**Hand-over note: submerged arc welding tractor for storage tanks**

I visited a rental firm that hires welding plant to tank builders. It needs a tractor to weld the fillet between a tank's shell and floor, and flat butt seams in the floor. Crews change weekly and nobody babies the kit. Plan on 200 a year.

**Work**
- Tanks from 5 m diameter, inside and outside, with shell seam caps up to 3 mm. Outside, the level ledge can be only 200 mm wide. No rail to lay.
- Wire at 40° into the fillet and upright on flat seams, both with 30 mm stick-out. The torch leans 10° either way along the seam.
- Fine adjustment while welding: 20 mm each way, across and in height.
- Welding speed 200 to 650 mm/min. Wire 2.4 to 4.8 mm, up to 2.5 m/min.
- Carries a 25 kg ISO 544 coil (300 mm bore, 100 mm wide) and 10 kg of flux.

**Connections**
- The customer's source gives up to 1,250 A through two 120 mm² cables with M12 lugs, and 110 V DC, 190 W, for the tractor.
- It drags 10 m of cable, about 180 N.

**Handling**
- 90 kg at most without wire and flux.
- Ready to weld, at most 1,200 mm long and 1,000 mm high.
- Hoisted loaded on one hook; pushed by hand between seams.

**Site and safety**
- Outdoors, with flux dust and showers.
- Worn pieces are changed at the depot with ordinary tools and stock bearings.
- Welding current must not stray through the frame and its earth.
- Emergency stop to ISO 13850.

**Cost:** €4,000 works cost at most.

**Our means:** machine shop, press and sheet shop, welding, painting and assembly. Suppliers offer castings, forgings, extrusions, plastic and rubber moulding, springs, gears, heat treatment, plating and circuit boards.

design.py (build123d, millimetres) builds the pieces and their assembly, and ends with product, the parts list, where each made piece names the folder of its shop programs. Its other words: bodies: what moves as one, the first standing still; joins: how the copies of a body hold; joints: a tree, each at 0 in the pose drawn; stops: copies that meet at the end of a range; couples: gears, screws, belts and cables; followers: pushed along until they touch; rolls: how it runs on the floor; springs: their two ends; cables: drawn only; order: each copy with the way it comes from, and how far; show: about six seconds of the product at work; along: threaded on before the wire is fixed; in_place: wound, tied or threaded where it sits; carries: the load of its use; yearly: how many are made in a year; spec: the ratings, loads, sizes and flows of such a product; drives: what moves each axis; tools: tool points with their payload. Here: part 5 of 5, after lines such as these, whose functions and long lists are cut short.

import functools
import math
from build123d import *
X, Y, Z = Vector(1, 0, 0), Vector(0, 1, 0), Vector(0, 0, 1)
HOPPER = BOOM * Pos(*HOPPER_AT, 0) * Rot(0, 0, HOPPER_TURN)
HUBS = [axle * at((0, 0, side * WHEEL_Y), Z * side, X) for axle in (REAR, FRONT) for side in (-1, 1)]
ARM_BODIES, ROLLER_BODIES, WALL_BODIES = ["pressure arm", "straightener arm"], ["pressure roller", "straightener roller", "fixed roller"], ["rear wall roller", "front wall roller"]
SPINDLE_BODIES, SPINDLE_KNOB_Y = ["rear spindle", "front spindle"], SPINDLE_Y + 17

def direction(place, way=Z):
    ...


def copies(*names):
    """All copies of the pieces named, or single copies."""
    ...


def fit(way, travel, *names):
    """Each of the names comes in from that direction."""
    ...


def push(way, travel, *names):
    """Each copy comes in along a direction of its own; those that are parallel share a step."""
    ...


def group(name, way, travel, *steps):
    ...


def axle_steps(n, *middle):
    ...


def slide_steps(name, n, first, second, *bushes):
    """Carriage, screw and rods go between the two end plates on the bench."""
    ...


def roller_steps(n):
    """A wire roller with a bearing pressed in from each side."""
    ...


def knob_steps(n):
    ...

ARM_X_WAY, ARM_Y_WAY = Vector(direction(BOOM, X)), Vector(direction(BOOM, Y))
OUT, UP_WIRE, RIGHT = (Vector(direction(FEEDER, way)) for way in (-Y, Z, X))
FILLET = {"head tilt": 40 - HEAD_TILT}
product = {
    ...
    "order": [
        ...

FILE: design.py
        *group("rear axle", -Z, 110, *axle_steps(1, push(X, 20, "Clutch key"), fit(-Y, 200, "Dog sleeve", "Clutch spring", "Clutch spring washer"),
               group("gear motor", Y, 260, fit(Z, 20, "Travel motor + Travel motor shaft"), fit(-Y, 20, "Dog plate"), push(Z, 15, "Dog plate screw")))),
        *push(Z, 20, "Travel motor screw"),
        *group("front axle", -Z, 110, *axle_steps(2)), *push(Z, 20, "Rear block screw", "Front block washer", "Front block screw"),
        {"put": ["Chain-1"], "in_place": "opened"}, *fit(-Z, 20, "Bottom cover"), *push(Z, 15, "Bottom cover screw"),
        *push(Z, 90, "Wheel spacer"), *push(X, 20, "Wheel key"),
        *(step for n, hub in enumerate(HUBS, 1) for step in group(f"wheel {n}", direction(hub), 70, fit(Z, 50, f"Wheel-{n}"), push(Z, 50, f"Tyre-{n}"))), *push(Z, 30, "Wheel washer", "Wheel nut"),
        *fit(Y, 300, "Guide spindle"), *push(Z, 150, "Spindle lock nut"), *push(-Z, 30, "Spindle jam nut"), *push(Z, 22, "Spindle knob", "Spindle insulator", "Ball unit"),
        *push(Z, 30, "Base handwheel", "Handwheel pin-1"), *fit(Z, 20, "Table", "Column socket"), *push(Z, 40, "Socket screw"),
        *group("column", Z, 100, fit(Z, 20, "Column"), fit(-Z, 30, "Swing pin"), fit(-Z, 220, "Lift sleeve")), *push(Z, 30, "Column keeper", "Swing lock"),
        *push(Z, 20, "Lift handle"), *fit(Z, 260, "Lift bearing washer + Lift bearing"),
        *group("arm clamp", Z, 260, fit(Z, 20, "Arm clamp"), fit(-Z, 40, "Lift bush-1"), fit(Z, 30, "Lift bush-2")), *fit(ARM_Y_WAY, 25, "Lift keeper"),
        *push(Z, 30, "Lift keeper screw", "Lift lock"), *fit(-ARM_Y_WAY, 60, "Arm", "Arm cap"), *push(Z, 20, "Arm cap screw"),
        *fit(Z, 20, *copies("Weld cable clamp"), "Cable clamp cover-1"), *push(Z, 150, "Cable clamp bolt"), *fit(-Z, 70, *copies("Control cable clamp"), "Cable clamp cover-2", "Cable clamp nut"),
        *fit(ARM_X_WAY, 20, "Cross back plate"), *push(Z, 30, "Cross mount screw"),
        *group("cross slide", ARM_X_WAY, 30, *slide_steps("Cross", 2, "Head end plate-1", "Head end plate-2", "Slide bush-3", "Slide bush-4")), *push(Z, 25, "Cross end screw"),
        *fit(ARM_X_WAY, 20, "Rise back plate"), *push(Z, 30, "Rise mount screw"),
        *group("rise slide", ARM_X_WAY, 30, *slide_steps("Rise", 3, "Head end plate-3", "Head end plate-4", "Slide bush-5", "Slide bush-6")), *push(Z, 25, "Rise end screw"),
        *push(Z, 30, "Head handwheel", "Handwheel pin-2", "Handwheel pin-3"), *fit(ARM_Y_WAY, 130, "Hopper arm"), *push(Z, 40, "Hopper arm screw"), *fit(-ARM_Y_WAY, 20, "Hopper arm stop"), *push(Z, 20, "Hopper stop screw"),
        *push(Z, 30, "Swivel flange", "Swivel screw", "Tilt pin"), *fit(ARM_X_WAY, 20, "Head bracket"), *push(Z, 40, "Head lock"),
        *fit(-OUT, 110, "Feed motor + Gearbox screw + Feed motor shaft"), *push(Z, 20, "Feed motor screw", "Oil plug"), *push(-Y, 20, "Rating plate"), *push(X, 10, "Hub key"),
        *group("feeder", OUT, 100, fit(OUT, 25, "Feeder plate", "Pivot stud", "Torch clamp", "Wire guide block"), push(Z, 40, "Guide block screw", "Wire guide", "Wire guide washer", "Wire guide screw"),
               fit(OUT, 45, "Fixed roller spacer-1"), group("roller 3", OUT, 45, *roller_steps(3)), fit(OUT, 45, "Fixed roller spacer-2"),
               *(group(body, OUT, 60, fit(OUT, 20, body.capitalize()), group(f"roller {n}", -RIGHT, 50, *roller_steps(n), push(Z, 10, f"Roller spacer-{2 * n - 1}", f"Roller spacer-{2 * n}")),
                       push(Z, 60, f"Roller pin-{n}", f"Roller nut-{n}")) for n, body in enumerate(ARM_BODIES, 1)),
               push(Z, 15, "Pivot washer", "Pivot screw"), push(Z, 30, "Pressure spring", "Spring washer"),
               group("knob bar", RIGHT, 20, fit(RIGHT, 20, "Knob bar"), knob_steps(2), fit(-RIGHT, 20, "Thrust pad")), push(Z, 45, "Feeder back washer", "Feeder back screw"), knob_steps(1),
               group("torch", OUT, 70, fit(UP_WIRE, 20, "Torch tube", "Wire inlet"), fit(-UP_WIRE, 30, "Torch extension", "Contact tip"), fit(-UP_WIRE, 190, "Nozzle holder"), fit(-UP_WIRE, 60, "Flux nozzle"), push(Z, 15, "Nozzle set screw")),
               fit(OUT, 30, "Torch saddle"), push(Z, 25, "Saddle screw"), push(Z, 30, "Cable lug"), push(Z, 40, "Lug boot"), push(Z, 45, "Terminal bolt", "Sense terminal", "Terminal washer", "Terminal nut")),
        *push(Z, 50, "Torch stop screw", "Torch lock washer", "Torch lock screw"),
        *group("feed roll", OUT, 70, fit(OUT, 20, "Roll hub"), push(X, 10, "Feed roll key"), fit(OUT, 30, "Feed roll")), *push(Z, 30, "Roll washer", "Roll nut"),
        {"put": ["Wire-1"], "from": list(UP_WIRE), "travel": 530},
        *group("hopper", Z, 130, fit(Z, 20, "Hopper neck", "Hopper floor", "Hopper front", "Hopper back"), push(Y, 40, "Hopper left side", "Hopper right side"), fit(Z, 60, "Sieve ledge")), *push(Z, 20, "Hopper knob"),
        *group("throttle", direction(HOPPER, X), 30, fit(Z, 20, "Throttle bolt"), push(-Z, 30, "Throttle nut")),
        *fit(-Z, 30, "Flux valve + Flux valve handle"), *group("sieve", Z, 60, fit(Z, 20, "Sieve", "Sieve handle"), push(Z, 15, "Sieve handle screw")),
        *push(Z, 90, "Stay washer", "Stay bolt"), *fit(Z, 60, "Stay nut", "Stay post", "Stay rod", "Stay head"), *push(Z, 20, "Stay thumb screw", "Stay eye"),
        *push(Z, 70, "Reel spindle"), *push(Z, 25, "Spindle washer", "Spindle nut"),
        *group("control box", -ARM_Y_WAY, 30, fit(Z, 20, "Box shell"), fit(-ARM_Y_WAY, 30, "Panel frame"), fit(ARM_Y_WAY, 20, "Box back", "Drive board standoff", "Box pad"), push(Z, 20, "Pad screw"),
               push(Z, 30, "Motor socket", "Control socket", "Flange screw", "Flange nut", "Earth screw", "Earth nut", "Earth current switch", "Current switch screw"), push(Z, 15, *copies("Earth terminal"), "Earth lock nut"), push(Z, 35, "Fuse holder", "Fuse holder nut"),
               push(Z, 150, "Drive board"), push(Z, 12, "Drive board screw"),
               group("panel", -ARM_Y_WAY, 70, fit(Z, 20, "Panel"), push(Z, 15, "Panel earth stud"), fit(-ARM_Y_WAY, 35, "Panel standoff", "Window film", "Panel overlay"),
                     fit(-ARM_Y_WAY, 35, "Start button", "Stop button", "Inching button", "Emergency stop"), push(Z, 35, "Panel earth nut", "Button nut", "Inching button nut", "Emergency stop contacts"),
                     group("panel board", ARM_Y_WAY, 40, fit(Z, 20, "Panel board"), fit(-ARM_Y_WAY, 20, "Display", "Program display", "Key switch", "Encoder + Encoder shaft")),
                     push(Z, 20, "Panel board screw", "Dial knob")),
               push(Z, 15, "Panel screw")),
        *push(Z, 70, "Pad washer", "Pad bolt"), {"put": copies("Motor plug", "Control plug"), "path": [list(ARM_X_WAY * 15), list(ARM_Y_WAY * -200)]},
        *group("reel", ARM_Y_WAY, 170, group("front spider", -ARM_Y_WAY, 20, fit(Z, 20, "Reel spider-1"), push(Z, 20, "Reel rim-1"), fit(-ARM_Y_WAY, 20, " + ".join(copies("Spider rib")[:4]))),
               push(Z, 35, "Reel hub", "Reel hub screw", "Reel hub washer", "Reel hub nut", "Reel bar", "Reel front screw"), push(Z, 110, "Wire coil"),
               group("back spider", ARM_Y_WAY, 20, fit(Z, 20, "Reel spider-2"), push(Z, 20, "Reel rim-2"), fit(ARM_Y_WAY, 20, " + ".join(copies("Spider rib")[4:]))), push(Z, 20, "Reel back screw")),
        *push(Z, 50, "Reel friction washer", "Reel stop sleeve", "Reel spring", "Reel nut"),
        *group("guide bracket", Z, 80, fit(Z, 20, "Guide collar"), fit(Y, 20, "Guide upright", "Guide fork"), push(Z, 40, "Upright screw", "Fork screw")), *push(Z, 35, "Collar pinch screw", "Collar pinch nut"),
        *group("wall guide", Y, 80, fit(Z, 20, "Guide housing"), fit(Y, 80, "Yoke spacer"), group("magnets", Y, 80, fit(Z, 20, "Magnet yoke"), fit(Y, 20, "Magnet"), push(Z, 30, "Magnet screw")),
               fit(-Y, 20, "Guide hanger"), push(Z, 55, "Hanger screw"),
               *(group(f"wall roller {n}", Y, 50, fit(Z, 20, f"Roller axle-{n}"), fit(Z, 80, f"Wall roller inner-{n} + Wall roller outer-{n}", f"Roller sleeve-{n}")) for n in (1, 2)),
               push(Z, 20, "Roller axle washer", "Roller axle screw"), fit(-Y, 90, "Jack screw", "Release lever", "Release lever washer", "Release lever nut")),
        *fit(Y, 30, "Fork sleeve"), *push(Z, 120, "Hanger bolt"), *fit(Z, 30, "Lifting eye"),
    ],
    "show": [
        {"move": {"wire feed": -70, "rise screw": 3600, "swing": -12, "guide collar": 12, "lift sleeve": 3600}, "seconds": 1},
        {"move": {"head tilt": -25, "torch tilt": -10, "cross screw": -3600, "base screw": 7200, **dict.fromkeys(SPINDLE_BODIES, 7200), "lift sleeve": 7800}, "seconds": 1},
        {"move": {"swing": -4, "guide collar": 4, **FILLET, "torch tilt": 0, "cross screw": 600, "base screw": 0, **dict.fromkeys(SPINDLE_BODIES, 0), "lift sleeve": 2400}, "seconds": 1.2},
        {"move": {"lift sleeve": -900, "rise screw": -360}, "seconds": 1},
        {"move": {"travel": -300, "wire feed": 42, "reel": 20}, "seconds": 3, "steady": True},  # the flux falls ahead of the arc
    ],
}
